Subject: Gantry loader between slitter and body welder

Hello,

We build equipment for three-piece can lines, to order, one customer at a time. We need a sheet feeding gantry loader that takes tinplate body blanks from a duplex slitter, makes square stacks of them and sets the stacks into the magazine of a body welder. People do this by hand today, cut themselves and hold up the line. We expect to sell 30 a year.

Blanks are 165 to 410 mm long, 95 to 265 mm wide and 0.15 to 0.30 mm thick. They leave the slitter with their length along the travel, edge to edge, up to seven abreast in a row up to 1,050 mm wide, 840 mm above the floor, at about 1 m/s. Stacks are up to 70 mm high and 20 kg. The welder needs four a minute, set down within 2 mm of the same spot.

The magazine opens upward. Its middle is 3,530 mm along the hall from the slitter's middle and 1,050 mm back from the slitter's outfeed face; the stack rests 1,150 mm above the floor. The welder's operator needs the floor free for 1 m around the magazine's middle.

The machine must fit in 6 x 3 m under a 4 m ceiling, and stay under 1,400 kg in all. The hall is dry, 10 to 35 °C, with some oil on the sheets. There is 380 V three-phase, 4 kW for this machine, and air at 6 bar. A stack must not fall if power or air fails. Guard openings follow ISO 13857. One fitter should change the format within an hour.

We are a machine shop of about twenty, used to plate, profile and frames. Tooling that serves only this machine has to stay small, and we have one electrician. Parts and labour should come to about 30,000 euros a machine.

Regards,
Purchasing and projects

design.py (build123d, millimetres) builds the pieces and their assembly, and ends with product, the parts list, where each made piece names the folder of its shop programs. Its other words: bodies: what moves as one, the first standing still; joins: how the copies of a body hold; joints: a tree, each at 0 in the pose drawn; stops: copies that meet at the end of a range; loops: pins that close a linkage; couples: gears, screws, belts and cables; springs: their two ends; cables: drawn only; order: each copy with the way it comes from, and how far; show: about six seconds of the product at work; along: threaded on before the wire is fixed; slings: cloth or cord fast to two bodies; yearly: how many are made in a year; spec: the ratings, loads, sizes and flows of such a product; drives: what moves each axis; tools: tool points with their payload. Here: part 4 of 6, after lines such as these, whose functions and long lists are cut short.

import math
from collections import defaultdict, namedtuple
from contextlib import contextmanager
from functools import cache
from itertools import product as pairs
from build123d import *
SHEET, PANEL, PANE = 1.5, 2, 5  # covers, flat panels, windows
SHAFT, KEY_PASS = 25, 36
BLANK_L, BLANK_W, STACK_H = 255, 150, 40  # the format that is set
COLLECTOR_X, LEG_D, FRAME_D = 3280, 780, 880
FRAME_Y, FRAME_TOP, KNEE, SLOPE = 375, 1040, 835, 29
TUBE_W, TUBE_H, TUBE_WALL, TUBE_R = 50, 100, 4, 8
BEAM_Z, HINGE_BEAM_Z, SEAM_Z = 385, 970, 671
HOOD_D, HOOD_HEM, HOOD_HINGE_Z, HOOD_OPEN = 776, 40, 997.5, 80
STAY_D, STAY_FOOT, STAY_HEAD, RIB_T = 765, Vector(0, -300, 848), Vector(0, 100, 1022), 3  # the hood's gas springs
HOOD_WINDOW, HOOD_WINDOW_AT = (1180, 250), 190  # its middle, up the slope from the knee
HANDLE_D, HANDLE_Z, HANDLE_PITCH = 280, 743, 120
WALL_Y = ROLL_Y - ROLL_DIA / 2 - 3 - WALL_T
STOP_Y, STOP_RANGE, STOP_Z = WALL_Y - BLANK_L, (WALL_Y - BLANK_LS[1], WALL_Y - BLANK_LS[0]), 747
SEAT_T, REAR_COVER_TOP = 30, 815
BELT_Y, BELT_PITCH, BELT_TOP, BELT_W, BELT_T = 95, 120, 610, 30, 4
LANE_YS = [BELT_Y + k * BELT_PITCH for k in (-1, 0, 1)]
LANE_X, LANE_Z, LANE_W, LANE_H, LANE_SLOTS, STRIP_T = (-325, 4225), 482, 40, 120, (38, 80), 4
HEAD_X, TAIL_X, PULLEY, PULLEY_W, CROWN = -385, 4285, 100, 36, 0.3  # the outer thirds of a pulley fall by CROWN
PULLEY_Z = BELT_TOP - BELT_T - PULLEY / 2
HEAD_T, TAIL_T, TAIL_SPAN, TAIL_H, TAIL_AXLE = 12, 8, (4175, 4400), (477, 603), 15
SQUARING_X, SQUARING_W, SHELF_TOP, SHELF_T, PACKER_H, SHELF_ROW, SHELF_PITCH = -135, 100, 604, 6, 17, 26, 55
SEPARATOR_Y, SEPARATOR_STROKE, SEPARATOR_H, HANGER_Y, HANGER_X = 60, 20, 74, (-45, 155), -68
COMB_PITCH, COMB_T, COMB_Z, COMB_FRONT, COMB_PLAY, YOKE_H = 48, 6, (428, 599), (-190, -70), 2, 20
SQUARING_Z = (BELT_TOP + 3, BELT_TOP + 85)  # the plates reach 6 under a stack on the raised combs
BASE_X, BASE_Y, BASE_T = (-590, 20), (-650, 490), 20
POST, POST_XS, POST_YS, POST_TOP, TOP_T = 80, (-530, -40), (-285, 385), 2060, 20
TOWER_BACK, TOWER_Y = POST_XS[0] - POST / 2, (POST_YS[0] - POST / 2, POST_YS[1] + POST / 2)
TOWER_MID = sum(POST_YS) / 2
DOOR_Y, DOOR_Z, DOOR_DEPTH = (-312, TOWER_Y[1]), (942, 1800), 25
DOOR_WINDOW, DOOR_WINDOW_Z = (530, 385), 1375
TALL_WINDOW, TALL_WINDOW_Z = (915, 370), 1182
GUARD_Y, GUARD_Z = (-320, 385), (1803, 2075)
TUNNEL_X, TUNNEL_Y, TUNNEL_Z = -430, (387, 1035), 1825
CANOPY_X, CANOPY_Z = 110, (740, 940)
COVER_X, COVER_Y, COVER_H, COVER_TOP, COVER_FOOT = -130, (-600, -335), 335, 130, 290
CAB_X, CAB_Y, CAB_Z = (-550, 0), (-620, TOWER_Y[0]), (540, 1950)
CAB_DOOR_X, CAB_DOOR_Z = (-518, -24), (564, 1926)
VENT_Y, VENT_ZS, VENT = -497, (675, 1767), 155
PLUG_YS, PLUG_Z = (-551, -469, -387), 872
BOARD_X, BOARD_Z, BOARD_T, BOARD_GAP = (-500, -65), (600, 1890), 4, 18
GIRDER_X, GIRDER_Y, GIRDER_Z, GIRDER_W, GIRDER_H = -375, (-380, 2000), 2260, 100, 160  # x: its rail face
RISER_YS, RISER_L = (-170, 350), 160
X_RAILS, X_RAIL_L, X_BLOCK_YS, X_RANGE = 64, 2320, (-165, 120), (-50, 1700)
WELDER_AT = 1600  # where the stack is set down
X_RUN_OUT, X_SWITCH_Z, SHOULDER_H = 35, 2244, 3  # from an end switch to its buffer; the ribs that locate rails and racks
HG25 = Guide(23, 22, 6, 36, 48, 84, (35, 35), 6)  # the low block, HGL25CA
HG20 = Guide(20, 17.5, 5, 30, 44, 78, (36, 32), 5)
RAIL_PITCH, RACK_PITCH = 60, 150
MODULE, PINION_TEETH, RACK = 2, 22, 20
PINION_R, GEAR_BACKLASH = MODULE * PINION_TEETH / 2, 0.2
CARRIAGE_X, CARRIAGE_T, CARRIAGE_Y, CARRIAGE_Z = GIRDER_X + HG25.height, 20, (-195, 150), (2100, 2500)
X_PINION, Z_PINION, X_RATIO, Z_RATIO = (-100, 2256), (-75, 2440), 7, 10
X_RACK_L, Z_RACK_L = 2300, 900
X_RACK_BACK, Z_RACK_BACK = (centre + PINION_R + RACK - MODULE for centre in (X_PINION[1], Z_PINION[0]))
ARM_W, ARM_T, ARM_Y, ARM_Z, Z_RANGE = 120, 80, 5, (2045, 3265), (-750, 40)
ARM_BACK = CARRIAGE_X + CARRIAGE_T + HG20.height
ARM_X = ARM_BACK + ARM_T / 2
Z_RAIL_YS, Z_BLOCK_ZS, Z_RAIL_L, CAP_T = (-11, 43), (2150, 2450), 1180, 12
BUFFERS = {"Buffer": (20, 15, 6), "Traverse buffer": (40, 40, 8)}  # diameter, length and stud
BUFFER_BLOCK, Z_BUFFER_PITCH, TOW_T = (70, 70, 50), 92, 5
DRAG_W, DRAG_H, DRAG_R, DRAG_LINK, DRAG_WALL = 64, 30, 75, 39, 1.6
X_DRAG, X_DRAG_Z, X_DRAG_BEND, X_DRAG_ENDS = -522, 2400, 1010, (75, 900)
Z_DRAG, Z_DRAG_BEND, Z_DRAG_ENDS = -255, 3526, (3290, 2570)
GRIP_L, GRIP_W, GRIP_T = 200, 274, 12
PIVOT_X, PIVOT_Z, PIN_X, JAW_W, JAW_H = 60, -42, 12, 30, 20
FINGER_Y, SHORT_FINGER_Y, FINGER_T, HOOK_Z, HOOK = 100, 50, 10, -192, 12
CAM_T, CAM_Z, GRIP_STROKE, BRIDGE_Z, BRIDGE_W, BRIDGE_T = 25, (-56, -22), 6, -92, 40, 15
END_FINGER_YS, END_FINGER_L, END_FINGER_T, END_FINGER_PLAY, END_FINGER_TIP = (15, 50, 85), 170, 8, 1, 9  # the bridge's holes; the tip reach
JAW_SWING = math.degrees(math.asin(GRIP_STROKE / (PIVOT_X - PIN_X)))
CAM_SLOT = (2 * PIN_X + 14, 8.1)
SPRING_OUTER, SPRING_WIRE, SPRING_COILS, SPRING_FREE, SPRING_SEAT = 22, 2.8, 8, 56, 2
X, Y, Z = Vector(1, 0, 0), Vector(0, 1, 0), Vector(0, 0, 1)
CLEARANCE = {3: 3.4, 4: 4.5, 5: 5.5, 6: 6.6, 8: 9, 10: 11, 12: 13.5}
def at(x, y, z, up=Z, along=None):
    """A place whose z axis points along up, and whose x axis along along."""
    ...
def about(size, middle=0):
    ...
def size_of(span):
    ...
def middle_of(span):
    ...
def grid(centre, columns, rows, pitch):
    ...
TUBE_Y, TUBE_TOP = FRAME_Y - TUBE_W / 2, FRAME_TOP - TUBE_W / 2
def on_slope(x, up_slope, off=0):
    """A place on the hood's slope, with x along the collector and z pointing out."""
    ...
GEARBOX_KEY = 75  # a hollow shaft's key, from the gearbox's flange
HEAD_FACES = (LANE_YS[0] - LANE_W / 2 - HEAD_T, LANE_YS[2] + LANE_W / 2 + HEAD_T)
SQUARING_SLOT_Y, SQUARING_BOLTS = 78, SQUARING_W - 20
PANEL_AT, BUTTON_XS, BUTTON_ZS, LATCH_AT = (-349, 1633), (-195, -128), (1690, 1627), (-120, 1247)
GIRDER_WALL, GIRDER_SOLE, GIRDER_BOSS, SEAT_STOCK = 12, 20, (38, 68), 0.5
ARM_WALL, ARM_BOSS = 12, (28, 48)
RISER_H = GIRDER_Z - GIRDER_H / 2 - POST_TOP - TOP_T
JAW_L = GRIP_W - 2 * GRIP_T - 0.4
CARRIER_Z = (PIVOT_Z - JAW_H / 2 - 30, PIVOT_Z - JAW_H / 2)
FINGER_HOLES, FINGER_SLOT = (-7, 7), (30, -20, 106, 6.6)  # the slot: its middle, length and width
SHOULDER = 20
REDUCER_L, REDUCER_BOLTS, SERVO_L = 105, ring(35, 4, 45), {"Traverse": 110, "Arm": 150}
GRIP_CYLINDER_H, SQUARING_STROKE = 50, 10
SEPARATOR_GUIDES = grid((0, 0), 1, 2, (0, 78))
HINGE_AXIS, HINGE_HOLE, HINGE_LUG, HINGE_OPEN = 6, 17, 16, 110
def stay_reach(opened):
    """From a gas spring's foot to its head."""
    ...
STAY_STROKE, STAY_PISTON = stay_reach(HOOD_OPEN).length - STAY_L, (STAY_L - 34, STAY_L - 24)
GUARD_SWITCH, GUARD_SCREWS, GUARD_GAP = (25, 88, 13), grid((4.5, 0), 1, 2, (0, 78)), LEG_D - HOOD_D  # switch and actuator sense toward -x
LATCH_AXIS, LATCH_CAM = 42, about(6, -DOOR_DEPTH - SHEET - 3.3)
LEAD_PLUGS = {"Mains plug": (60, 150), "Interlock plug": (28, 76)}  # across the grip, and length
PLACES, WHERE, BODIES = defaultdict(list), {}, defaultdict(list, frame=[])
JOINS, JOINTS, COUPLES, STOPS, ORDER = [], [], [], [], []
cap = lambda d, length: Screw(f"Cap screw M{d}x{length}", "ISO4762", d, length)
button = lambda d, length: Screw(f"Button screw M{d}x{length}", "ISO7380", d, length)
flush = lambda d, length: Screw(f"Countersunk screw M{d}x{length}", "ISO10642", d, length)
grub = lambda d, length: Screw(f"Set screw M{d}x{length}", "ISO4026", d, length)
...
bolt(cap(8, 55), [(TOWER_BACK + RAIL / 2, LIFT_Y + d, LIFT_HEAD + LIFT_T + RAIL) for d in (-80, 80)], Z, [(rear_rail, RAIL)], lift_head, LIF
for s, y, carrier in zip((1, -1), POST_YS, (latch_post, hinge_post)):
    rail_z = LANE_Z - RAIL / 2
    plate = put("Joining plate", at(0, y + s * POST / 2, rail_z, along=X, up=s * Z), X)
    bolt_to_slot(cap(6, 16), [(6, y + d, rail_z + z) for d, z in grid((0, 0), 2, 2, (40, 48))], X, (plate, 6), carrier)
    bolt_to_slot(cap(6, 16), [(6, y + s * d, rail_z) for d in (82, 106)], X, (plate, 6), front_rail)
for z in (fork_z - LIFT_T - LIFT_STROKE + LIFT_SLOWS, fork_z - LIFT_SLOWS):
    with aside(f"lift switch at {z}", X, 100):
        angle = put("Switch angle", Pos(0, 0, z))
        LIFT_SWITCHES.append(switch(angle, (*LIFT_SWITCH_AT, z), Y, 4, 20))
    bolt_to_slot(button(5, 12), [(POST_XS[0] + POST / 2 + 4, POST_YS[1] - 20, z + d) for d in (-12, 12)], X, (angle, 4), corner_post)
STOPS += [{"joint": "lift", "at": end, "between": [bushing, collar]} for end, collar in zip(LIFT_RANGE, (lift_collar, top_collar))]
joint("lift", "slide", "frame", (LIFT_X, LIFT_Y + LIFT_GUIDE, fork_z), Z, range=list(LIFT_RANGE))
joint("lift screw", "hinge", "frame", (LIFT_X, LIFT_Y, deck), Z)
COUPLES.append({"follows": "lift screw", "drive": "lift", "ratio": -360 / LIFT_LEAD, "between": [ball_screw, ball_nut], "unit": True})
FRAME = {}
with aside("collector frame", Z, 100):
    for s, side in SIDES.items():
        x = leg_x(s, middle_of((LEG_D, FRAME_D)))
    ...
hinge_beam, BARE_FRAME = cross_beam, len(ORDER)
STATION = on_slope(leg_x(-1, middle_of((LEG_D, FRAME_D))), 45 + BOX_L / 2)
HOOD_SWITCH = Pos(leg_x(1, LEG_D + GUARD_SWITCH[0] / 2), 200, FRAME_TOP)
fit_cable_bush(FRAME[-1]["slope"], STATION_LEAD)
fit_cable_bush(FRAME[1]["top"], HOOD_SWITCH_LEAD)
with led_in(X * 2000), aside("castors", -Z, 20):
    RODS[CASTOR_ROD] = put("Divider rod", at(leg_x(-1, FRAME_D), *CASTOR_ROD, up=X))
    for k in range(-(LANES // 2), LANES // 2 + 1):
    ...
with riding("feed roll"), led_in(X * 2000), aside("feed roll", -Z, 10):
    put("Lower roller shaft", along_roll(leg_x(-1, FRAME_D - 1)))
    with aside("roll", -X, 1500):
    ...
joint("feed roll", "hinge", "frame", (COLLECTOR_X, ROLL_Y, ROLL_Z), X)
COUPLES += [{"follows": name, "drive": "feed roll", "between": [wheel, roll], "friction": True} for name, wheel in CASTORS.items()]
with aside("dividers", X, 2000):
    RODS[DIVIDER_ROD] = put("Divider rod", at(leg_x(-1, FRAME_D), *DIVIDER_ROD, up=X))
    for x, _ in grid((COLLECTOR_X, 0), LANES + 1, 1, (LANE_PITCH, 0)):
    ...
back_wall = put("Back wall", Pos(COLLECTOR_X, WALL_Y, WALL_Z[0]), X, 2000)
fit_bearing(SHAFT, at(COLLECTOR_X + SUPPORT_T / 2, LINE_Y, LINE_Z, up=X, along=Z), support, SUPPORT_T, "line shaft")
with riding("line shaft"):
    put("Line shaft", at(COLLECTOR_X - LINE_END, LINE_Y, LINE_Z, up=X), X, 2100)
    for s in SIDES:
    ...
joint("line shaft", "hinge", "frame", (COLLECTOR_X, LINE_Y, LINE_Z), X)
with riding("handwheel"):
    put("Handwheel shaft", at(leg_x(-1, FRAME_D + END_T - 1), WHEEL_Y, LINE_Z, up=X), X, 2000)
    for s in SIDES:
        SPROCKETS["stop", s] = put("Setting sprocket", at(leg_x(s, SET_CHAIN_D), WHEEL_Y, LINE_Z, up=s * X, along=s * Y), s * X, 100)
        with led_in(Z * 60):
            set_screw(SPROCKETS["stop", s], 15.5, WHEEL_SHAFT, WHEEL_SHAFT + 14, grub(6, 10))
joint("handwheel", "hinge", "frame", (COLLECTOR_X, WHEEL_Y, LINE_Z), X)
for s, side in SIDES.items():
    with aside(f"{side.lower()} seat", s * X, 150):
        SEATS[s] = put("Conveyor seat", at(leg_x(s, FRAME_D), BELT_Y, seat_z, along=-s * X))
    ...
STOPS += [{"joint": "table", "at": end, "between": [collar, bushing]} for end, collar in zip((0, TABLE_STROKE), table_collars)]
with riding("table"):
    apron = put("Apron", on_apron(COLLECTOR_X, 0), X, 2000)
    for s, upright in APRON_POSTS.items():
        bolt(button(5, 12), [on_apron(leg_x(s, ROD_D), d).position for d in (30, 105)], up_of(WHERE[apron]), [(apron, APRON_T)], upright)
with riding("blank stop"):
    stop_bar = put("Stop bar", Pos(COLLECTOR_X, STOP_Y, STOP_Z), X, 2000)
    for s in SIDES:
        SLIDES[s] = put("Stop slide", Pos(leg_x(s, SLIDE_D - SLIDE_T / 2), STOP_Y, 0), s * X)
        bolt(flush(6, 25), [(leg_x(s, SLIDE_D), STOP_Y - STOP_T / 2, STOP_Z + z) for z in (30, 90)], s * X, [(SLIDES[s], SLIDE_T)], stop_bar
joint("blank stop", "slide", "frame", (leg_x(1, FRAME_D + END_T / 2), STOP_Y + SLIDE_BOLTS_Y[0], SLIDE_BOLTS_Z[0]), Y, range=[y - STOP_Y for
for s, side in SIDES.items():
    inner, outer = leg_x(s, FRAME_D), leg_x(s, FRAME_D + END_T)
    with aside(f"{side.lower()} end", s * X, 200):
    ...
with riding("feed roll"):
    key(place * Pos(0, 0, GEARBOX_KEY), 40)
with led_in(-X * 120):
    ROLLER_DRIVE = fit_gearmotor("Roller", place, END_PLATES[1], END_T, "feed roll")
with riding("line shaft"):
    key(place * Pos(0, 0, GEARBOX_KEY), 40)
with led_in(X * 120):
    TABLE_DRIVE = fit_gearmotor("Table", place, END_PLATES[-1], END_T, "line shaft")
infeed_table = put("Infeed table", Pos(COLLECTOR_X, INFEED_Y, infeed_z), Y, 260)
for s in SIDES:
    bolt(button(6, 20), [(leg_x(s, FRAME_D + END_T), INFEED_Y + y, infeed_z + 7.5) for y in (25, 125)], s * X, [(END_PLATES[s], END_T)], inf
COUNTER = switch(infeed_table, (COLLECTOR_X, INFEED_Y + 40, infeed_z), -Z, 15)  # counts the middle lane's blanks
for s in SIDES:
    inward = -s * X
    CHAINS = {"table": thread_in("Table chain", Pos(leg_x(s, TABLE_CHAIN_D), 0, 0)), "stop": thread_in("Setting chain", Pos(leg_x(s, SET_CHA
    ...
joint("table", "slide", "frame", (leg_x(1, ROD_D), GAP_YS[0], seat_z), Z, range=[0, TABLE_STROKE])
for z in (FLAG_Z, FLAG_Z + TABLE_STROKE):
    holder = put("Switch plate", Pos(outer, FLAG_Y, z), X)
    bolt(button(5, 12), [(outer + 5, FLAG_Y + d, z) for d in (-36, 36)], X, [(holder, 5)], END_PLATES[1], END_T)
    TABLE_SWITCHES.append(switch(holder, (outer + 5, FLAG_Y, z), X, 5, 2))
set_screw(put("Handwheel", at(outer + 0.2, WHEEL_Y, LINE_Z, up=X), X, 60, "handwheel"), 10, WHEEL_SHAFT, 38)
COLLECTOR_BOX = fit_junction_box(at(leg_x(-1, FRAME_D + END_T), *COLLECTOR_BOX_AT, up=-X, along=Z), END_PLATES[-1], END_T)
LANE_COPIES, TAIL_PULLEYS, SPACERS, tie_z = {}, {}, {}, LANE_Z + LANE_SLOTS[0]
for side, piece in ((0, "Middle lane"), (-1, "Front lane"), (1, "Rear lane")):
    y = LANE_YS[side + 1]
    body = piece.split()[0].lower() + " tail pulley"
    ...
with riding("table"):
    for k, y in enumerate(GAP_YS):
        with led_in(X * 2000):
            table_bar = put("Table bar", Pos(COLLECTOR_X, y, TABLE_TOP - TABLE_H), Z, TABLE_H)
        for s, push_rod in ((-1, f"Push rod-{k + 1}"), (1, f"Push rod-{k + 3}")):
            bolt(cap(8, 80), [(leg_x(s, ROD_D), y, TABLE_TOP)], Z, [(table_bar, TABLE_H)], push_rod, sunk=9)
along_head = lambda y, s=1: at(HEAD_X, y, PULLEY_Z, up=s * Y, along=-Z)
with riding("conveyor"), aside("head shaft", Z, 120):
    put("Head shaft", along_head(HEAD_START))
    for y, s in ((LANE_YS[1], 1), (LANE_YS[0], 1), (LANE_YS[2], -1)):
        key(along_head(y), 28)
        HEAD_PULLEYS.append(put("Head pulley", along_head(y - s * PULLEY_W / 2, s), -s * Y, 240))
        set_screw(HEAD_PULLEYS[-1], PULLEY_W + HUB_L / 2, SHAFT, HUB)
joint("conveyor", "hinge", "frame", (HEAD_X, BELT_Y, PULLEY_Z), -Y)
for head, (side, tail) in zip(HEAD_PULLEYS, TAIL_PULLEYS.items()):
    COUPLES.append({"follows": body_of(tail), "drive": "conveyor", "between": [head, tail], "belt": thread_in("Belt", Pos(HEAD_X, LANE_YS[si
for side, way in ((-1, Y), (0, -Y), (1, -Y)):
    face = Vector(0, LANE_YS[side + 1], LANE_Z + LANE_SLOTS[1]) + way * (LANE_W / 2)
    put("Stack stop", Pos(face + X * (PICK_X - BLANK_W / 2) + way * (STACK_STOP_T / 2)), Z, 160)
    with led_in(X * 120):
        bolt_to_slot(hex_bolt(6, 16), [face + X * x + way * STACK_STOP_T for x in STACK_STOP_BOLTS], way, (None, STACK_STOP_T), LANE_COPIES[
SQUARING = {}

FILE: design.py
for s, face, name, edge, rows in ((-1, HEAD_FACES[0], "front squaring", STOP_Y, range(5)), (1, HEAD_FACES[1], "rear squaring", WALL_Y, [1])):
    if s < 0:
        plate = put("Bearing head plate", Pos(HEAD_X, face + HEAD_T / 2, PULLEY_Z), -Y)
        fit_bearing(SHAFT, at(HEAD_X, face, PULLEY_Z, up=-Y), plate, HEAD_T, "conveyor")
    else:
        with riding("conveyor"):
            key(along_head(face + GEARBOX_KEY), 40)
        with aside("conveyor drive", Y, 160):
            plate = put("Drive head plate", Pos(HEAD_X, face - HEAD_T / 2, PULLEY_Z))
            CONVEYOR_DRIVE = fit_gearmotor("Conveyor", along_head(face), plate, HEAD_T, "conveyor", sunk=8)
            STACK_SENSOR = switch(plate, (HEAD_X + 169, face, BELT_TOP + 10), Y, HEAD_T, -4, "Optical sensor")  # set back, 12 from the stack
    lane_face, slot_zs = face - s * HEAD_T, [LANE_Z + z for z in LANE_SLOTS]
    bolt_to_slot(cap(8, 25), [(x, face, z) for x, z in pairs(about(54, PICK_X), slot_zs)], s * Y, (plate, HEAD_T), LANE_COPIES[s], washer=True)
    shelf = put(f"{name.capitalize()} shelf", at(SQUARING_X, lane_face, SHELF_TOP, along=s * X))
    bolt_to_slot(cap(8, 16), [(x, lane_face + s * SHELF_T, z) for x, z in pairs(about(54, SQUARING_X), slot_zs)], s * Y, (shelf, SHELF_T), LANE_COPIES[s])
    place = at(SQUARING_X, edge + s * (SQUARING_STROKE + 17), SHELF_TOP + PACKER_H + SHELF_T, along=s * X)
    row_ys = [lane_face + s * (SHELF_ROW + k * SHELF_PITCH) for k in rows]
    for x, y in pairs(about(SQUARING_BOLTS, SQUARING_X), row_ys):
        tap(shelf, (x, y, SHELF_TOP), Z, 6, wall=SHELF_T)
    row_y = min(row_ys, key=lambda y: abs(y - (place * Pos(0, SQUARING_SLOT_Y)).position.Y))
    packers = {x: put("Squaring packer", Pos(x, row_y, SHELF_TOP)) for x in about(SQUARING_BOLTS, SQUARING_X)}
    with aside(name):
        slide = put("Squaring slide", place * Pos(0, 0, -SHELF_T))
        SQUARING[name] = cylinder, piston = put_unit([("Squaring cylinder", "frame"), ("Squaring piston", name)], place)
        bolt(cap(5, 30), spots(place, grid((0, 62), 2, 2, (48, 22)), 25), Z, [(cylinder, 25)], slide, SHELF_T)
        with riding(name):
            pusher = put("Squaring plate", place * Pos(0, -17, SQUARING_Z[0] - place.position.Z), -s * Y)
            bolt(flush(5, 12), [(place * Pos(x, -17, 12.5)).position for x in (-22, 22)], -s * Y, [(pusher, 4)], piston, 12)
    for x, packer in packers.items():
        bolt(cap(6, 40), [(x, row_y, place.position.Z)], Z, [(None, SHELF_T), (packer, PACKER_H)], shelf, SHELF_T, washer=True)
    joint(name, "slide", "frame", (place * Pos(14, 10, 12.5)).position, -s * Y, range=[0, SQUARING_STROKE])

SEPARATOR = Pos(SQUARING_X, SEPARATOR_Y, COMB_Z[0] - SEPARATOR_H)
with led_in(X * 300), aside("separator", -Z, 180):
    hanger = put("Separator hanger", Pos())
    SEPARATOR_DRIVE = put_unit([("Separator cylinder", "frame"), ("Separator piston", "separator")], SEPARATOR)
    bolt(cap(6, 16), spots(SEPARATOR, grid((0, 0), 2, 2, (32, 44)), -SHELF_T), -Z, [(hanger, SHELF_T)], SEPARATOR_DRIVE[0])
    ENTRY_SENSOR = switch(hanger, (HANGER_X, HANGER_Y[1] - 20, LANE_Z - SHELF_T), -Z, SHELF_T, 24, "Optical sensor")
    with riding("separator"):
        with aside("combs"):
            yoke = put("Separator yoke", SEPARATOR * Pos(0, 0, SEPARATOR_H))
            for s in (-1, 1):
                comb = put("Separator comb", Pos(SQUARING_X + s * COMB_PITCH / 2, 0, 0), s * X)
                bolt(button(6, 16), spots(WHERE[yoke], grid((s * (COMB_PITCH + COMB_T) / 2, 0), 1, 2, (0, 84)), YOKE_H / 2), s * X, [(comb, COMB_T)], yoke)
        bolt(cap(6, 30), spots(WHERE[yoke], grid((0, 0), 1, 2, (0, 40)), YOKE_H), Z, [(yoke, YOKE_H)], SEPARATOR_DRIVE[1], 12)
for side in (-1, 0):
    with led_in(-Z * 50, X * 300):
        bolt(cap(8, 16), [(HANGER_X, LANE_YS[side + 1], LANE_Z - SHELF_T)], -Z, [(hanger, SHELF_T)], LANE_COPIES[side], 10, washer=True)
joint("separator", "slide", "frame", spots(SEPARATOR, SEPARATOR_GUIDES, 50)[0], Z, range=[0, SEPARATOR_STROKE])

# 9. Top plate, risers and beam.
deck = POST_TOP + TOP_T
top_plate = put("Top plate", Pos(0, 0, POST_TOP))
for (x, y), carrier in zip(pairs(POST_XS, POST_YS), POSTS.values()):
    bolt(cap(10, 35), spots(Pos(x, y, deck), grid((0, 0), 2, 2, (36, 36))), Z, [(top_plate, TOP_T)], carrier, sunk=11)
DECK_HOLE = Vector(X_DRAG, -195, deck)
fit_grommet("Top plate grommet", top_plate, DECK_HOLE, Z)
girder_mid, girder_low = GIRDER_X - GIRDER_W / 2, GIRDER_Z - GIRDER_H / 2
RISERS = [put("Riser", Pos(girder_mid, y, deck)) for y in RISER_YS]
for y, riser in zip(RISER_YS, RISERS):
    dowel(10, 30, (girder_mid, y, girder_low), Z, riser, 18)
girder = put("Beam", at(girder_mid, GIRDER_Y[0], GIRDER_Z, up=Y))
for y, riser in zip(RISER_YS, RISERS):
    hole(girder, "ream", (girder_mid, y, girder_low), -Z, 10, GIRDER_SOLE)
    bolt(cap(12, 140), spots(Pos(girder_mid, y, POST_TOP), grid((0, 0), 2, 2, (68, 110))), -Z, [(top_plate, TOP_T), (riser, RISER_H)], girder)
for s in (-1, 1):
    rail_mid = middle_of(GIRDER_Y)
    rail = put("Traverse rail", at(GIRDER_X, rail_mid, GIRDER_Z + s * X_RAILS, up=X), X)
    bolt(cap(6, 25), [(GIRDER_X + HG25.rail_h, y, GIRDER_Z + s * X_RAILS) for y, _ in grid((rail_mid, 0), X_RAIL_L // RAIL_PITCH + 1, 1, (RAIL_PITCH, 0))], X, [(rail, HG25.rail_h)], girder, sunk=9)
rack_start, rack_line = X_PINION[0] - 38 * math.pi * MODULE, X_RACK_BACK - 8
x_rack = pin_rack("Traverse rack", at(GIRDER_X + RACK, rack_start, X_RACK_BACK, up=-X, along=Y), girder, X, [(GIRDER_X, rack_start + d, rack_line) for d in (100, X_RACK_L - 100)], GIRDER_WALL)
bolt(cap(6, 25), [(GIRDER_X + RACK, rack_start + d, rack_line) for d in range(25, X_RACK_L, RACK_PITCH)], X, [(x_rack, RACK)], girder, GIRDER_WALL, sunk=7)
# The carriage plate passes 3 in front of the end switches, which go in tail first; their leads run inside the beam.
X_ENDS, X_SWITCHES, proud = [edge + end for edge, end in zip(CARRIAGE_Y, X_RANGE)], [], HG25.height - 3
for s, end in zip((-1, 1), X_ENDS):
    point = Vector(GIRDER_X, end - s * X_RUN_OUT, X_SWITCH_Z)
    tap(girder, point, X, 12, wall=GIRDER_WALL, pitch=1)
    X_SWITCHES.append(put("Proximity switch", at(*(point + X * proud), up=-X), X, 20))
    put("Sensor nut", at(*point, up=X), X, proud + 1)
BEAM_HOLE = Vector(GIRDER_X - GIRDER_W, -150, X_SWITCH_Z)
fit_grommet("Beam grommet", girder, BEAM_HOLE, -X)
X_BLOCKS = {(y, s): put("Traverse block", at(GIRDER_X, y, GIRDER_Z + s * X_RAILS, up=X), -Y, y - GIRDER_Y[0] + 60, "traverse") for y in X_BLOCK_YS[::-1] for s in (-1, 1)}
for way, y in zip((-Y, Y), GIRDER_Y):
    place = at(girder_mid, y, GIRDER_Z, up=way)
    end_cap = put("Beam end plate", place, way)
    bolt(button(8, 20), spots(place, grid((0, 0), 2, 2, (2 * GIRDER_BOSS[0], 2 * GIRDER_BOSS[1])), 8), way, [(end_cap, 8)], girder)
X_BUFFERS = []
for s, end in zip((-1, 1), X_ENDS):
    place = at(GIRDER_X, end + s * BUFFERS["Traverse buffer"][1], X_SWITCH_Z, up=s * Z)
    stop_block = put("Buffer block", place, X)
    bolt(cap(10, 80), spots(place, [(BUFFER_BLOCK[0], y) for y in (24, 56)]), X, [(stop_block, BUFFER_BLOCK[0])], girder, GIRDER_WALL)
    X_BUFFERS.append(buffer("Traverse buffer", stop_block, (place * Pos(HG25.height + CARRIAGE_T / 2, 0)).position, -s * Y))
tray_z = X_DRAG_Z - 2 * DRAG_R - DRAG_H / 2 - PANEL
chain_tray = put("Chain tray", Pos(GIRDER_X - GIRDER_W, X_DRAG_ENDS[1] - 10, tray_z), -X)
bolt(button(6, 12), [(GIRDER_X - GIRDER_W - PANEL, X_DRAG_ENDS[1] + d, tray_z + 48) for d in (80, 400, 720, 1040)], -X, [(chain_tray, PANEL)], girder, GIRDER_WALL)


# 10. The carriage is fitted with its drives and the arm's blocks, and screwed onto the beam's blocks.
def fit_servo(name, place, reach, carrier):
    """A servo with its planetary gearbox on the carriage plate; its pinion's teeth end reach beyond the gearbox's face."""
    way, bodies = up_of(place), (f"{name.lower()} pinion", f"{name.lower()} rotor")
    hole(carrier, "seat", place.position, way, 60, CARRIAGE_T)
    motor = place * Pos(0, 0, REDUCER_L) * Rot(0, 0, -90 if way.X > 0 else 180)
    housing, output = copy_of(f"{name} gearbox", place), copy_of(f"{name} output shaft", place, bodies[0])
    case, rotor = copy_of(f"{name} servo", motor), copy_of(f"{name} rotor", motor, bodies[1])
    step([housing, output, case, rotor], way, 70)
    bolt(cap(6, 30), spots(place, REDUCER_BOLTS, -CARRIAGE_T), -way, [(carrier, CARRIAGE_T)], housing)
    wheel = put(f"{name} pinion", place * Pos(0, 0, 18 - reach) * Rot(180, 0, 0), -way, 40, bodies[0])
    for body in bodies:
        joint(body, "hinge", "traverse", place.position, X)
    sockets = [(motor * Pos(0, y, SERVO_L[name] - back)).position for y, back in ((50, 50), (46, 14))]
    return dict(case=case, rotor=rotor, output=output, pinion=wheel, sockets=sockets)


plate_front = CARRIAGE_X + CARRIAGE_T
with riding("traverse"):
    with aside("carriage", X, 80):
        carriage = put("Carriage plate", Pos(CARRIAGE_X, middle_of(CARRIAGE_Y), middle_of(CARRIAGE_Z)))
        for y, z in pairs(Z_RAIL_YS, Z_BLOCK_ZS):
            slider = put("Arm block", at(ARM_BACK, y, z, up=-X, along=Z), X)
            bolt(cap(5, 20), [(CARRIAGE_X, y + v, z + u) for u, v in grid((0, 0), 2, 2, HG20.holes)], -X, [(carriage, CARRIAGE_T)], slider, sunk=6)
        X_DRIVE = fit_servo("Traverse", at(plate_front, *X_PINION, up=X, along=Z), 55, carriage)
        Z_DRIVE = fit_servo("Arm", at(CARRIAGE_X, *Z_PINION, up=-X, along=Y), 49, carriage)
        for drive in (X_DRIVE, Z_DRIVE):
            set_screw(drive["pinion"], -5, 20, 34, grub(5, 6))
        tow_z = X_DRAG_Z - DRAG_H / 2 - TOW_T
        tow_arm = put("Chain tow arm", Pos(CARRIAGE_X, X_DRAG_ENDS[0] + 30, tow_z), -X)
        bolt(cap(6, 16), [(CARRIAGE_X - TOW_T, X_DRAG_ENDS[0] + 30 + d, tow_z + 34) for d in (-18, 18)], -X, [(tow_arm, TOW_T)], carriage, CARRIAGE_T)
        Z_BUFFERS = [[buffer("Buffer", carriage, (CARRIAGE_X + CARRIAGE_T / 2, y, z), way) for y in about(Z_BUFFER_PITCH, ARM_Y)] for z, way in zip(CARRIAGE_Z[::-1], (Z, -Z))]
        ARM_SWITCH = switch(carriage, (CARRIAGE_X, Z_PINION[0] + PINION_R + 10, GIRDER_Z + 106), -X, CARRIAGE_T, 8)
    for (y, s), slider in X_BLOCKS.items():
        bolt(cap(6, 20), [(plate_front, y + u, GIRDER_Z + s * X_RAILS + v) for u, v in grid((0, 0), 2, 2, HG25.holes)], X, [(carriage, CARRIAGE_T)], slider, sunk=7)
joint("traverse", "slide", "frame", (GIRDER_X + HG25.rail_h / 2, X_BLOCK_YS[0], GIRDER_Z + X_RAILS), Y, range=list(X_RANGE))
JOINTS.insert(0, JOINTS.pop())

# 11. The arm gets its rails and rack on the bench, and is fed down through its blocks while the pinion turns with its brake released.
arm_mid = middle_of(ARM_Z)
with riding("arm"):
    with aside("arm", Z, 500):
        arm = put("Arm", Pos(ARM_X, ARM_Y, ARM_Z[0]))
        for y in Z_RAIL_YS:
            rail = put("Arm rail", at(ARM_BACK, y, arm_mid, up=-X, along=Z), -X)
            bolt(cap(5, 20), [(ARM_BACK - HG20.rail_h, y, z) for z, _ in grid((arm_mid, 0), Z_RAIL_L // RAIL_PITCH + 1, 1, (RAIL_PITCH, 0))], -X, [(rail, HG20.rail_h)], arm,
                 wall=ARM_WALL * (abs(y - ARM_Y) < 30), sunk=8.5)
        rack_end, rack_line = Z_PINION[1] - 12 * math.pi * MODULE, Z_RACK_BACK - 8
        z_rack = pin_rack("Arm rack", at(ARM_BACK - RACK, Z_RACK_BACK, rack_end, up=X, along=Z), arm, -X, [(ARM_BACK, rack_line, rack_end + d) for d in (100, Z_RACK_L - 50)])
        bolt(cap(6, 25), [(ARM_BACK - RACK, rack_line, rack_end + d) for d in range(50, Z_RACK_L - 40, RACK_PITCH)], -X, [(z_rack, RACK)], arm, sunk=7)
    ARM_BOLTS = grid((0, 0), 2, 2, (2 * ARM_BOSS[0], 2 * ARM_BOSS[1]))
    arm_cap = put("Arm cap", Pos(ARM_X, ARM_Y, ARM_Z[1]))
    bolt(cap(8, 20), spots(WHERE[arm_cap], ARM_BOLTS, CAP_T), Z, [(arm_cap, CAP_T)], arm, sunk=8)
    angle = put("Arm chain angle", at(Z_DRAG - DRAG_H / 2, ARM_Y, ARM_Z[1] + CAP_T, along=-X))
    bolt(cap(5, 12), spots(WHERE[angle], grid((30, 0), 1, 2, (0, 40)), 3), Z, [(angle, 3)], arm_cap, CAP_T)
    ARM_ANGLE = angle
joint("arm", "slide", "traverse", (ARM_BACK - HG20.rail_h / 2, Z_RAIL_YS[0], Z_BLOCK_ZS[0]), Z, range=list(Z_RANGE), after={"traverse": WELDER_AT})  # the whole stroke is used over the welder only
for name, drive, toothed, ratio in (("traverse", X_DRIVE, x_rack, X_RATIO), ("arm", Z_DRIVE, z_rack, Z_RATIO)):
    COUPLES.append({"follows": f"{name} pinion", "drive": name, "ratio": math.degrees(1 / PINION_R), "between": [drive["pinion"], toothed], "unit": True})
    COUPLES.append({"follows": f"{name} rotor", "drive": f"{name} pinion", "ratio": ratio, "between": [drive["rotor"], drive["output"]], "unit": True})
STOPS += [{"joint": "traverse", "at": end, "between": [carriage, stop]} for end, stop in zip(X_RANGE, X_BUFFERS)]
with riding("traverse"):
    cover = put("Pinion cover", Pos(plate_front, Z_PINION[0] - 46, Z_PINION[1] + 10), X)
    bolt(button(5, 12), [(plate_front + PANEL, Z_PINION[0] - 65, Z_PINION[1] + 10 + d) for d in (-35, 35)], X, [(cover, PANEL)], carriage)
    angle = put("Carriage chain angle", Pos(Z_DRAG - 2 * DRAG_R + DRAG_H / 2, ARM_Y, CARRIAGE_Z[1]), -X)
    bolt(cap(5, 12), [(CARRIAGE_X + CARRIAGE_T / 2, ARM_Y + d, CARRIAGE_Z[1] + 3) for d in (-18, 18)], Z, [(angle, 3)], carriage)
    arm_chain = thread_in("Arm chain", at(Z_DRAG - DRAG_R, ARM_Y, Z_DRAG_BEND, up=Y, along=Z))
    bolt(button(5, 12), [(Z_DRAG - 2 * DRAG_R + DRAG_H / 2 - DRAG_WALL, ARM_Y + d, Z_DRAG_ENDS[1] + 20) for d in (-18, 18)], -X, [(arm_chain, DRAG_WALL), (angle, 3)])
with riding("arm"):
    bolt(button(5, 12), [(Z_DRAG - DRAG_H / 2 + DRAG_WALL, ARM_Y + d, Z_DRAG_ENDS[0] + 20) for d in (-18, 18)], X, [(arm_chain, DRAG_WALL), (ARM_ANGLE, 3)])
traverse_chain = thread_in("Traverse chain", at(X_DRAG, X_DRAG_BEND, X_DRAG_Z - DRAG_R, up=X, along=Y))
bolt(button(5, 12), [(X_DRAG + d, X_DRAG_ENDS[1] + 20, tray_z) for d in (-18, 18)], -Z, [(chain_tray, PANEL), (traverse_chain, DRAG_WALL)])
with riding("traverse"):
    bolt(button(5, 12), [(X_DRAG + d, X_DRAG_ENDS[0] + 20, tow_z + TOW_T + DRAG_WALL) for d in (-18, 18)], Z, [(traverse_chain, DRAG_WALL), (tow_arm, TOW_T)])

# 12. The gripper is built on the bench and screwed under the arm.
WRIST = Pos(ARM_X, ARM_Y, ARM_Z[0])
grip = lambda x, y, z: (WRIST * Pos(x, y, z)).position
JAW_PINS = {}
with riding("arm"):
    with aside("gripper", -Z, 80):
        gripper = put("Gripper body", WRIST)
        for s in (-1, 1):
            dowel(6, 20, grip(s * ARM_BOSS[0], s * 37, 0), Z, gripper, GRIP_T, True)
            hole(arm, "ream", grip(s * ARM_BOSS[0], s * 37, 0), -Z, 6, 11, through=False)
        GRIP_DRIVE = put_unit([("Grip cylinder", "arm"), ("Grip piston", "gripper")], WRIST)
        bolt(cap(5, 60), spots(WRIST, [(20, 20), (-20, -20)], GRIP_CYLINDER_H), Z, [(GRIP_DRIVE[0], GRIP_CYLINDER_H)], gripper, GRIP_T)
        cam = put("Slotted cam", WRIST, -Z, 20, "gripper")
        tap(cam, grip(0, 0, CAM_Z[1]), Z, 8, wall=CAM_Z[1] - PIVOT_Z - CAM_SLOT[1] / 2)
        hole(cam, "pocket", grip(0, 0, CAM_Z[0]), -Z, SPRING_OUTER + 0.5, SPRING_SEAT, through=False)
        for s, name in ((1, "front jaw"), (-1, "rear jaw")):
            jaw = WRIST * Rot(0, 0, 90 - s * 90)
            on_jaw = lambda x, y, z: (jaw * Pos(x, y, z)).position
            lever_y = CAM_T / 2 + 6.5
            with riding(name), aside(name, s * Y, 20):
                jaw_bar = put("Jaw bar", jaw * Pos(PIVOT_X, 0, PIVOT_Z))
                for e in (-1, 1):
                    dowel(10, 30, on_jaw(PIVOT_X, e * JAW_L / 2, PIVOT_Z), e * s * Y, jaw_bar, 17)
                lever = put("Jaw lever", jaw * Pos(PIVOT_X - JAW_W / 2, lever_y, PIVOT_Z), -s * X)
                bolt(cap(5, 40), [on_jaw(PIVOT_X + JAW_W / 2, lever_y, PIVOT_Z + d) for d in (-5, 5)], s * X, [(jaw_bar, JAW_W)], lever)
                JAW_PINS[name] = on_jaw(PIN_X, 0, PIVOT_Z)
                dowel(8, 30, on_jaw(PIN_X, lever_y - 6, PIVOT_Z), -s * Y, lever, 12, True)
                for e in (-1, 1):
                    y = e * (FINGER_Y - FINGER_T / 2)
                    carrier = put("Finger carrier", jaw * Pos(PIVOT_X, y, CARRIER_Z[1]), -Z)
                    bolt(cap(5, 30), [on_jaw(PIVOT_X + d, y, PIVOT_Z + JAW_H / 2) for d in (-8, 8)], Z, [(jaw_bar, JAW_H)], carrier)
                    for d in (-8, 8):  # where the carrier stands for short blanks
                        hole(jaw_bar, "plain", on_jaw(PIVOT_X + d, e * (SHORT_FINGER_Y - FINGER_T / 2), PIVOT_Z + JAW_H / 2), Z, CLEARANCE[5], JAW_H)
                    finger = put("Finger", jaw * Pos(BLANK_W / 2, y + e * FINGER_T, HOOK_Z), e * s * Y)
                    bolt(cap(6, 20), [on_jaw(BLANK_W / 2 + d, y - e * FINGER_T / 2, CARRIER_Z[0] + 10) for d in FINGER_HOLES], -e * s * Y, [(None, FINGER_T)], finger, FINGER_T, washer=True)
            joint(name, "hinge", "arm", on_jaw(PIVOT_X, 0, PIVOT_Z), -s * Y, range=[0, JAW_SWING])
        jaw_spring = put("Jaw spring", WRIST * Pos(0, 0, BRIDGE_Z - SPRING_SEAT), -Z, 10)
        bridge = put("Spring bridge", WRIST * Pos(0, 0, BRIDGE_Z), -Z, 20)
        hole(bridge, "pocket", grip(0, 0, BRIDGE_Z), Z, SPRING_OUTER + 0.5, SPRING_SEAT, through=False)
        EYE = switch(bridge, grip(0, 68, BRIDGE_Z), Z, BRIDGE_T, piece="Optical sensor")
        for s in (-1, 1):
            y = s * (GRIP_W - GRIP_T) / 2
            with aside(f"cheek {s}", s * Y, 30):
                cheek = put("Gripper cheek", WRIST * Pos(0, y, 0))
                for x in (-PIVOT_X, PIVOT_X):
                    hole(cheek, "ream", grip(x, y + GRIP_T / 2, PIVOT_Z), Y, 14, GRIP_T)
                    JOINS.append([put("Jaw bush", at(*grip(x, y - GRIP_T / 2, PIVOT_Z), up=Y), Y, 15), cheek, "press"])
            bolt(cap(6, 25), [grip(x, y, 0) for x in (-40, 40)], Z, [(gripper, GRIP_T)], cheek)
            bolt(cap(6, 25), [grip(x, y + s * GRIP_T / 2, BRIDGE_Z - BRIDGE_T / 2) for x in (-11, 11)], s * Y, [(cheek, GRIP_T)], bridge)
    with led_in(-Z * 250):
        bolt(cap(8, 25), spots(WRIST, ARM_BOLTS, -GRIP_T), -Z, [(gripper, GRIP_T)], arm)
    put("Blank stack", WRIST * Pos(0, 0, HOOK_Z), Y, 300)
    for s in (-1, 1):
        side = WRIST * Rot(0, 0, 90 - s * 90) * Pos(BRIDGE_W / 2, 0, BRIDGE_Z - BRIDGE_T / 2)
        put("End finger", side * Pos(END_FINGER_T / 2, BLANK_L / 2 + END_FINGER_PLAY), s * Y, 260)
        bolt(cap(6, 20), spots(side, [(END_FINGER_T, y) for y in END_FINGER_YS[1:]]), s * X, [(None, END_FINGER_T)], bridge, washer=True)
        tap(bridge, (side * Pos(0, END_FINGER_YS[0])).position, s * X, 6, 10.4)  # for short blanks
joint("gripper", "slide", "arm", grip(0, 0, 10), -Z, range=[0, GRIP_STROKE])
STOPS += [{"joint": "arm", "at": end, "between": [plate, stop]} for end, plate, (stop, _) in zip(Z_RANGE, (arm_cap, gripper), Z_BUFFERS)]

# 13. On the base: transformer, its cover, air unit, valves, junction box, and the plugs of the two coiled leads.
cover_mid = middle_of(COVER_Y)
FLOOR_GLANDS = [(-190, -585, CAB_Z[0])] + [(x, -400, CAB_Z[0]) for x in (-240, -190, -140)]
transformer = put("Transformer", Pos(COVER_X - 85, cover_mid, BASE_T))
bolt(cap(8, 20), spots(WHERE[transformer], grid((0, 0), 2, 2, (104, 170)), 4), Z, [(transformer, 4)], base, BASE_T)
with aside("transformer cover", Z, 240):
    cover_front = put("Cover front", Pos(COVER_X, cover_mid, BASE_T))
    cover_back = put("Cover back", Pos(COVER_X, cover_mid, BASE_T), -X)
    for s in (-1, 1):
        weld(put("Cover side", Pos(COVER_X, cover_mid + s * (size_of(COVER_Y) + PANEL) / 2, BASE_T), s * Y), cover_front, cover_back)
    fit_gland(cover_front, (*FLOOR_GLANDS[1][:2], BASE_T + COVER_H), Z, t=PANEL)
    air_unit = put("Air unit", Pos(COVER_X, cover_mid + 30, 80), X)
    bolt(button(5, 12), [(COVER_X + 3, cover_mid + 30 + d, 250) for d in (-14, 14)], X, [(air_unit, 3), (cover_front, PANEL)])
for sheet, x in ((cover_front, COVER_X + 15), (cover_back, COVER_X - COVER_FOOT - 15)):
    bolt(button(6, 12), [(x, cover_mid + d, BASE_T + PANEL) for d in (-118, 118)], Z, [(sheet, PANEL)], base, BASE_T)
valves = put("Valve island", Pos(-45, cover_mid - 10, BASE_T), X)
bolt(cap(5, 35), spots(WHERE[valves], [(22, -100), (22, 100)], 22), Z, [(valves, 22)], base)
with led_in(X * 300):
    TOWER_BOX = fit_junction_box(Pos(-150, 215, BASE_T), base, BASE_T)
LEAD_ENDS = [Vector(x, -385, BASE_T + across / 2) for x, (across, _) in zip((-495, -552), LEAD_PLUGS.values())]
for piece, point in zip(LEAD_PLUGS, LEAD_ENDS):
    JOINS.append([put(piece, at(*point, up=-Y)), base, "rests"])
with led_in(Y * 150):
    TOWER_EARTH = earth(base, Pos(-220, 335, BASE_T), BASE_T, "tapped")

# 14. The cabinet is welded (TIG), hung on the posts and filled.
WALL_GLANDS = [(x, CAB_Y[1], CAB_Z[1] - 32) for x in (-450, -405, -360)]
with aside("cabinet", -Y, 100):
    shell = put("Cabinet shell", Pos(0, CAB_Y[1], CAB_Z[0]))
    cabinet_floor = put("Cabinet floor", Pos(middle_of(CAB_X), CAB_Y[0], CAB_Z[0]), -Z)
    door_stop = put("Door stop", Pos(-SHEET, CAB_Y[0] + DOOR_DEPTH, CAB_DOOR_Z[0]), -X)
    weld(shell, door_stop, cabinet_floor, put("Cabinet roof", at(middle_of(CAB_X), CAB_Y[0], CAB_Z[1], up=-Z, along=-X), Z))
    with led_in(-X * 100):
        for z in VENT_ZS:
            place = at(0, VENT_Y, z, up=X)
            with led_in():
                vent = put("Vent", place, X)
            bolt(button(4, 6), spots(place, grid((0, 0), 2, 2, (142, 150)), -SHEET), -X, [(shell, SHEET)], vent)
        for y in PLUG_YS:
            place = at(0, y, PLUG_Z, up=X, along=Z)
            with led_in():
                socket, _ = put_unit([("Plug socket", None), ("Plug hood", None)], place, X)
            bolt(button(4, 6), spots(place, grid((0, 0), 2, 2, (83, 32)), -SHEET), -X, [(shell, SHEET)], socket, 4)
    for point in FLOOR_GLANDS:
        fit_gland(cabinet_floor, point, -Z)
    for point in WALL_GLANDS:
        fit_gland(shell, point, Y, -Z * 60)
    with led_in(X * 100):
        SHELL_EARTH = earth(shell, at(CAB_X[0] + SHEET, -470, 610, up=X, along=Z), SHEET, "stud")
    hinge_places = [at(CAB_DOOR_X[0] - 1, CAB_Y[0], z, up=-Y, along=-Z) for z in (720, 1770)]
    for point in [point for place in hinge_places for point in spots(place, grid((0, -HINGE_HOLE), 2, 1, (40, 0)), -SHEET)]:
        hole(shell, "plain", point, Y, 6.4, SHEET)
        with led_in(X * 100):
            JOINS.append([put("Clinch nut M5", at(*point, up=Y), Y, 10), shell, "press"])
back = CAB_Y[1] - SHEET
for x, carrier in ((POST_XS[0] + 20, cabinet_post), (POST_XS[1] - 20, latch_post)):
    bolt_to_slot(cap(8, 12), [(x, back, z) for z in (575, 1245, 1915)], -Y, (shell, SHEET), carrier)
BOARD_FACE, BOARD_MID = back - BOARD_GAP - BOARD_T, middle_of(BOARD_X)
on_board = lambda x, z: at(x, BOARD_FACE, z, up=-Y)
BOARD_BOLTS = [(x, z) for x in (BOARD_X[0] + 25, BOARD_X[1] - 30) for z in (BOARD_Z[0] + 12, BOARD_Z[1] - 25)]  # the lower nuts stay under the front squaring slide
for x, z in BOARD_BOLTS:
    put("Plate spacer", at(x, back, z, up=-Y), -Y)
RAIL_DEVICES = {"Isolator": (54, 90, 75), "Circuit breaker": (54, 85, 72), "Transformer breaker": (45, 90, 78), "Servo breaker": (54, 85, 72), "Contactor": (45, 80, 90),
                "Power supply": (60, 125, 115), "Controller": (180, 90, 86), "Safety relay": (45, 100, 114), "Terminal strip": (160, 55, 48)}
WALL_DEVICES = {"Servo drive": (55, 160, 170), "Inverter": (72, 142, 150)}
DEVICES, DUCT_ZS = defaultdict(list), (1680, 1445, 1160, 800)

with aside("mounting plate", -Y, 320):
    board = put("Mounting plate", Pos(BOARD_MID, BOARD_FACE + BOARD_T, BOARD_Z[0]))
    BOARD_EARTH = earth(board, on_board(-330, 625) * Rot(0, 0, 180), BOARD_T, "bolt")
    for z, row in ((1780, ["Isolator"] + 2 * ["Circuit breaker"] + 2 * ["Contactor"] + ["Transformer breaker", "Servo breaker"]),
                   (1560, ["Power supply", "Controller", "Safety relay"]), (700, 2 * ["Terminal strip"])):
        hat = put("Hat rail", on_board(BOARD_MID, z), -Y)
        bolt(button(4, 6), spots(WHERE[hat], grid((0, 0), 3, 1, (185, 0)), 1), -Y, [(hat, 1)], board, BOARD_T)
        x = BOARD_X[0] + 25
        for piece in row:
            width = RAIL_DEVICES[piece][0]
            DEVICES[piece].append(put(piece, on_board(x + width / 2, z), X, 450))
            JOINS.append([DEVICES[piece][-1], hat, "clamp"])
            x += width + 5
    for z, piece, count in ((1300, "Servo drive", 2), (1020, "Inverter", 4)):
        for x, _ in grid((BOARD_MID, 0), count, 1, (96, 0)):
            DEVICES[piece].append(put(piece, on_board(x, z), -Y))
            bolt(button(4, 8), spots(on_board(x, z), grid((0, 0), 1, 2, (0, WALL_DEVICES[piece][1] + 18)), 4), -Y, [(DEVICES[piece][-1], 4)], board, BOARD_T)
    for z in DUCT_ZS:
        duct = put("Wiring duct", on_board(BOARD_MID, z), -Y)
        bolt(button(4, 6), spots(WHERE[duct], grid((0, 0), 2, 1, (340, 0)), 2), -Y, [(duct, 2)], board, BOARD_T)
with led_in(Y * 80):
    bolt(cap(6, 30), [(x, BOARD_FACE, z) for x, z in BOARD_BOLTS], -Y, [(board, BOARD_T), (None, BOARD_GAP), (shell, SHEET)])
with riding("cabinet door"), aside("cabinet door", -Y, 80):
    cabinet_door = put("Cabinet door", at(middle_of(CAB_DOOR_X), CAB_Y[0], middle_of(CAB_DOOR_Z), up=Y, along=Z))
    on_door = lambda x, z, along=X: at(x, CAB_Y[0], z, up=-Y, along=along)
    touch_panel = put("Touch panel", on_door(*PANEL_AT), -Y)
    bolt(button(4, 6), spots(WHERE[touch_panel], grid((0, 0), 2, 2, (162, 142)), -SHEET), Y, [(cabinet_door, SHEET)], touch_panel)
    for piece, (x, z) in zip(("Stop button", "Green button", "Red button", "Black button"), pairs(BUTTON_XS, BUTTON_ZS)):
        put(piece, on_door(x, z), -Y)
        put("Button nut", at(x, CAB_Y[0] + SHEET, z, up=Y), Y)
    latch = copy_of("Swing handle", on_door(*LATCH_AT, Z))
    LATCH = WHERE[latch] * Pos(LATCH_AXIS, 0, 0) * Rot(0, 0, 180)
    hole(cabinet_door, "plain", LATCH.position, -Y, 22.5, SHEET)
    with riding("cabinet latch"):
        spindle = copy_of("Latch spindle", LATCH)
        step([latch, spindle], -Y)
        latch_cam = put("Latch cam", LATCH, Y, 10)
        bolt(button(5, 8), spots(LATCH, [(0, 0)], LATCH_CAM[0]), Y, [(None, 0.2)], spindle)
    bolt(button(4, 6), spots(WHERE[latch], grid((0, 0), 2, 1, (118, 0)), -SHEET), Y, [(cabinet_door, SHEET)], latch)
    DOOR_EARTH = earth(cabinet_door, at(CAB_DOOR_X[0] + SHEET, CAB_Y[0] + 14, 860, up=X, along=-Z), SHEET, "stud")
    leaves = fit_hinges("cabinet door", hinge_places, cabinet_door, shell)
joint("cabinet latch", "hinge", "cabinet door", LATCH.position, -Y, range=[0, 90], holds_by=[latch, spindle])
STOPS += [{"joint": "cabinet latch", "at": end, "between": [latch_cam, latch]} for end in (0, 90)]
for leaf, points in leaves:
    bolt(button(5, 8), points, -Y, [(leaf, 3)], nuts=False)

# 15. Guards, door and beacon of the tower.
with aside("tunnel", Y, 100):
    tunnel = put("Tunnel guard", Pos(0, TUNNEL_Y[0], TUNNEL_Z))
    for s, face in ((1, SHEET), (-1, TUNNEL_X)):
        guard_rail = put("Guard rail", Pos(face - s * (SHEET + 10), TOWER_Y[1] + 5, POST_TOP))
        bolt(button(6, 16), [(face, y, POST_TOP - 25) for y in (570, 790, 1010)], s * X, [(tunnel, SHEET)], guard_rail, 20)
bolt(cap(6, 35), [(TUNNEL_X + SHEET + 10, y, deck) for y in (445, 475)], Z, [(top_plate, TOP_T)], guard_rail)
with led_in(X * 150):
    bolt_to_slot(button(6, 12), [(SHEET, POST_YS[1] + 20, z) for z in (TUNNEL_Z + 25, POST_TOP - 25)], X, (tunnel, SHEET), hinge_post)
    canopy = put("Canopy", Pos(0, TOWER_MID, CANOPY_Z[1]), X)
    for y, carrier in ((POST_YS[0] + 20, latch_post), (POST_YS[1] - 20, hinge_post)):
        bolt_to_slot(button(6, 12), [(PANEL, y, CANOPY_Z[0] + d) for d in (25, 75)], X, (canopy, PANEL), carrier)
with led_in(X * 200):
    DOOR_SWITCH = at(GUARD_SCREWS[0][0] - POST / 2 - 20, POST_YS[0] + POST / 2, 1500, up=Y, along=-X)
    door_switch = put("Guard switch", DOOR_SWITCH, Y)
    bolt_to_slot(cap(4, 16), spots(DOOR_SWITCH, GUARD_SCREWS, GUARD_SWITCH[2]), Y, (door_switch, GUARD_SWITCH[2]), latch_post, sunk=5)
door_magnet = put("Door magnet", at(0, POST_YS[0] + 20, 1250, up=X), X)
bolt_to_slot(cap(6, 25), [(DOOR_DEPTH - SHEET, POST_YS[0] + 20, 1250)], X, (door_magnet, DOOR_DEPTH - SHEET), latch_post, sunk=9)
slot_ys = (POST_YS[0] - 20, POST_YS[1] + 20)
for piece, place, rows in (("Rear panel", at(TOWER_BACK, TOWER_MID, TALL_WINDOW_Z, up=-X, along=Z), [((TOWER_BACK - PANEL, y), carrier) for y, carrier in zip(slot_ys, (cabinet_post, corner_post))]),
                           ("Side panel", at(middle_of(POST_XS), TOWER_Y[1], TALL_WINDOW_Z, up=Y, along=Z), [((x - 20, TOWER_Y[1] + PANEL), carrier) for x, carrier in zip(POST_XS, (corner_post, hinge_post))])):
    with aside(piece.lower(), up_of(place)):
        panel = put(piece, place)
        fit_pane("Tall window", TALL_WINDOW, 3, place * Pos(0, 0, PANEL), panel, PANEL, True)
    for (x, y), carrier in rows:
        bolt_to_slot(button(6, 12), [(x, y, z + 30 * (piece == "Side panel")) for z in (90, 630, 1170, 1710)], up_of(place), (panel, PANEL), carrier)
guard = put("Front guard", Pos(0, middle_of(GUARD_Y), middle_of(GUARD_Z)), X)
for y, carrier in ((POST_YS[0] - 20, latch_post), (POST_YS[1] - 20, hinge_post)):
    bolt_to_slot(button(6, 12), [(SHEET, y, z) for z in (GUARD_Z[0] + 15, POST_TOP - 25)], X, (guard, SHEET), carrier)
gap_guard = put("Gap guard", Pos(0, TOWER_Y[0], 0), -Y)
for x, carrier in ((POST_XS[0] + 20, cabinet_post), (POST_XS[1] - 20, latch_post)):
    bolt_to_slot(button(6, 12), [(x, TOWER_Y[0] - PANEL, z) for z in (CAB_Z[1] + 25, POST_TOP - 25)], -Y, (gap_guard, PANEL), carrier)
fit_grommet("Panel grommet", gap_guard, Vector(-335, TOWER_Y[0] - PANEL, 1990), -Y)  # for the beacon's lead
with riding("tower door"), aside("tower door", X):
    tower_door = put("Tower door", at(DOOR_DEPTH, middle_of(DOOR_Y), middle_of(DOOR_Z), up=-X, along=Z))
    place = DOOR_SWITCH * Pos(-GUARD_SWITCH[0] - GUARD_GAP, 0, GUARD_SWITCH[2] + 3) * Rot(0, 180, 0)
    tab = put("Actuator tab", Pos(DOOR_DEPTH - SHEET, place.position.Y, place.position.Z), -X)
    weld(tower_door, tab)
    fit_pane("Door window", DOOR_WINDOW, 2, at(DOOR_DEPTH, TOWER_MID, DOOR_WINDOW_Z, up=X, along=Z), tower_door, SHEET)
    fit_handle(at(DOOR_DEPTH, -255, DOOR_WINDOW_Z, up=X, along=Z), tower_door)
    actuator = put("Guard actuator", place, -X)
    with led_in(-X * 50):
        bolt(cap(4, 12), spots(place, GUARD_SCREWS, GUARD_SWITCH[2]), -Y, [(actuator, GUARD_SWITCH[2])], tab, 4, sunk=5)
    leaves = fit_hinges("tower door", [at(HINGE_HOLE - 20, TOWER_Y[1], z, up=Y, along=Z) for z in (1060, 1680)], tower_door, hinge_post, holds_by=[door_magnet, tower_door])
for leaf, points in leaves:
    bolt_to_slot(button(5, 12), points, Y, (leaf, 3), hinge_post)
beacon_place = Pos(-335, TOWER_Y[0] - 20, POST_TOP + TOP_T / 2)
beacon = copy_of("Beacon foot", beacon_place)
step([beacon] + [copy_of(f"{colour} lamp", beacon_place * Pos(0, -41, 105 + 65 * k)) for k, colour in enumerate(("Green", "Amber", "Red"))], -Y)
bolt(button(5, 16), [(beacon_place * Pos(x, -4, 0)).position for x in (-24, 24)], -Y, [(beacon, 4)], top_plate)

# 16. The collector's panels and infeed guard, hood with its gas springs, button box and guard switch.
for piece, way, top, legs in (("Front panel", -Y, SEAM_Z, "front"), ("Rear cover", Y, REAR_COVER_TOP, "rear")):
    panel_z = middle_of((BEAM_Z + TUBE_H / 2 + 2, top))
    with led_in(-Z * 50, way * 200):
        panel = put(piece, at(COLLECTOR_X, way.Y * FRAME_Y, panel_z, up=-way), way, 45)
    for s in SIDES:
        with led_in(-way * 50):
            bolt_to_tube(button(6, 16), [(leg_x(s, LEG_D - SHEET), way.Y * TUBE_Y, panel_z + d) for d in (-60, 60)], -s * X, (panel, SHEET), FRAME[s][legs])
infeed_guard = put("Infeed guard", Pos(COLLECTOR_X, 0, 0), Y, 200)
bolt_to_tube(button(6, 16), [(x, FRAME_Y + PANEL, HINGE_BEAM_Z - 10) for x, _ in grid((COLLECTOR_X, 0), 4, 1, (480, 0))], Y, (infeed_guard, PANEL), hinge_beam)
stay_pin = lambda s, end, d, way: at(*(end + X * leg_x(s, d)), up=way)
RIB_D, STAYS = STAY_D - SHOULDER + 5, {}
for s in SIDES:
    rivet_nut(FRAME[s]["slope"], STAY_FOOT + X * leg_x(s, LEG_D), -s * X, 6)
    put("Stay spacer", stay_pin(s, STAY_FOOT, LEG_D, -s * X), -s * X)
with riding("hood"), aside("hood", Z, 100):
    hood = put("Hood", Pos(COLLECTOR_X, 0, 0))
    RIBS = {s: put("Hood rib", Pos(leg_x(s, RIB_D - RIB_T / 2), 0, 0), s * X) for s in SIDES}
    weld(hood, *RIBS.values())
    for s, rib in RIBS.items():
        name, along_stay = f"{SIDES[s].lower()} stay", stay_reach(0).normalized()
        put("Stay spacer", stay_pin(s, STAY_HEAD, RIB_D, s * X), s * X)
        STAYS[s] = put_unit([("Gas spring rod", name), ("Gas spring tube", f"{name} tube")], stay_pin(s, STAY_FOOT, STAY_D, along_stay), s * X)
        hole(rib, "plain", STAY_HEAD + X * leg_x(s, RIB_D), s * X, CLEARANCE[6], RIB_T)
        put("Shoulder screw", stay_pin(s, STAY_HEAD, RIB_D + SHOULDER, s * X), s * X)
        put_nuts(6, [STAY_HEAD + X * leg_x(s, RIB_D - RIB_T)], -s * X, 12)
        joint(name, "hinge", "frame", STAY_FOOT + X * leg_x(s, STAY_D), X, range=[0, 13])
        joint(f"{name} tube", "slide", name, STAY_FOOT + X * leg_x(s, STAY_D) + along_stay * 50, along_stay, range=[0, STAY_STROKE])
    place = HOOD_SWITCH * Pos(-GUARD_SWITCH[0] - GUARD_GAP, 0, 0) * Rot(0, 0, 180)
    bolt(cap(4, 16), spots(place, GUARD_SCREWS, GUARD_SWITCH[2]), Z, [(put("Guard actuator", place), GUARD_SWITCH[2]), (hood, SHEET)], sunk=5)
    fit_pane("Hood window", HOOD_WINDOW, 4, on_slope(COLLECTOR_X, HOOD_WINDOW_AT), hood, SHEET)
    for s in SIDES:
        fit_handle(at(leg_x(s, HANDLE_D), -FRAME_Y, HANDLE_Z, up=-Y), hood)
    leaves = fit_hinges("hood", [at(COLLECTOR_X + d, FRAME_Y, HOOD_HINGE_Z, up=Y, along=-X) for d in (-620, 0, 620)], hood, opens=HOOD_OPEN, holds_by=STAYS[1])
for leaf, points in leaves:
    bolt_to_tube(button(5, 16), points, Y, (leaf, 3), hinge_beam)
for s in SIDES:
    with led_in(-s * X * 60, Y * 42, -Z * 600):
        put("Shoulder screw", stay_pin(s, STAY_FOOT, LEG_D - SHOULDER, -s * X), -s * X, 45)
STOPS.append({"joint": "hood", "at": HOOD_OPEN, "between": STAYS[1]})
button_box = copy_of("Button box", STATION)
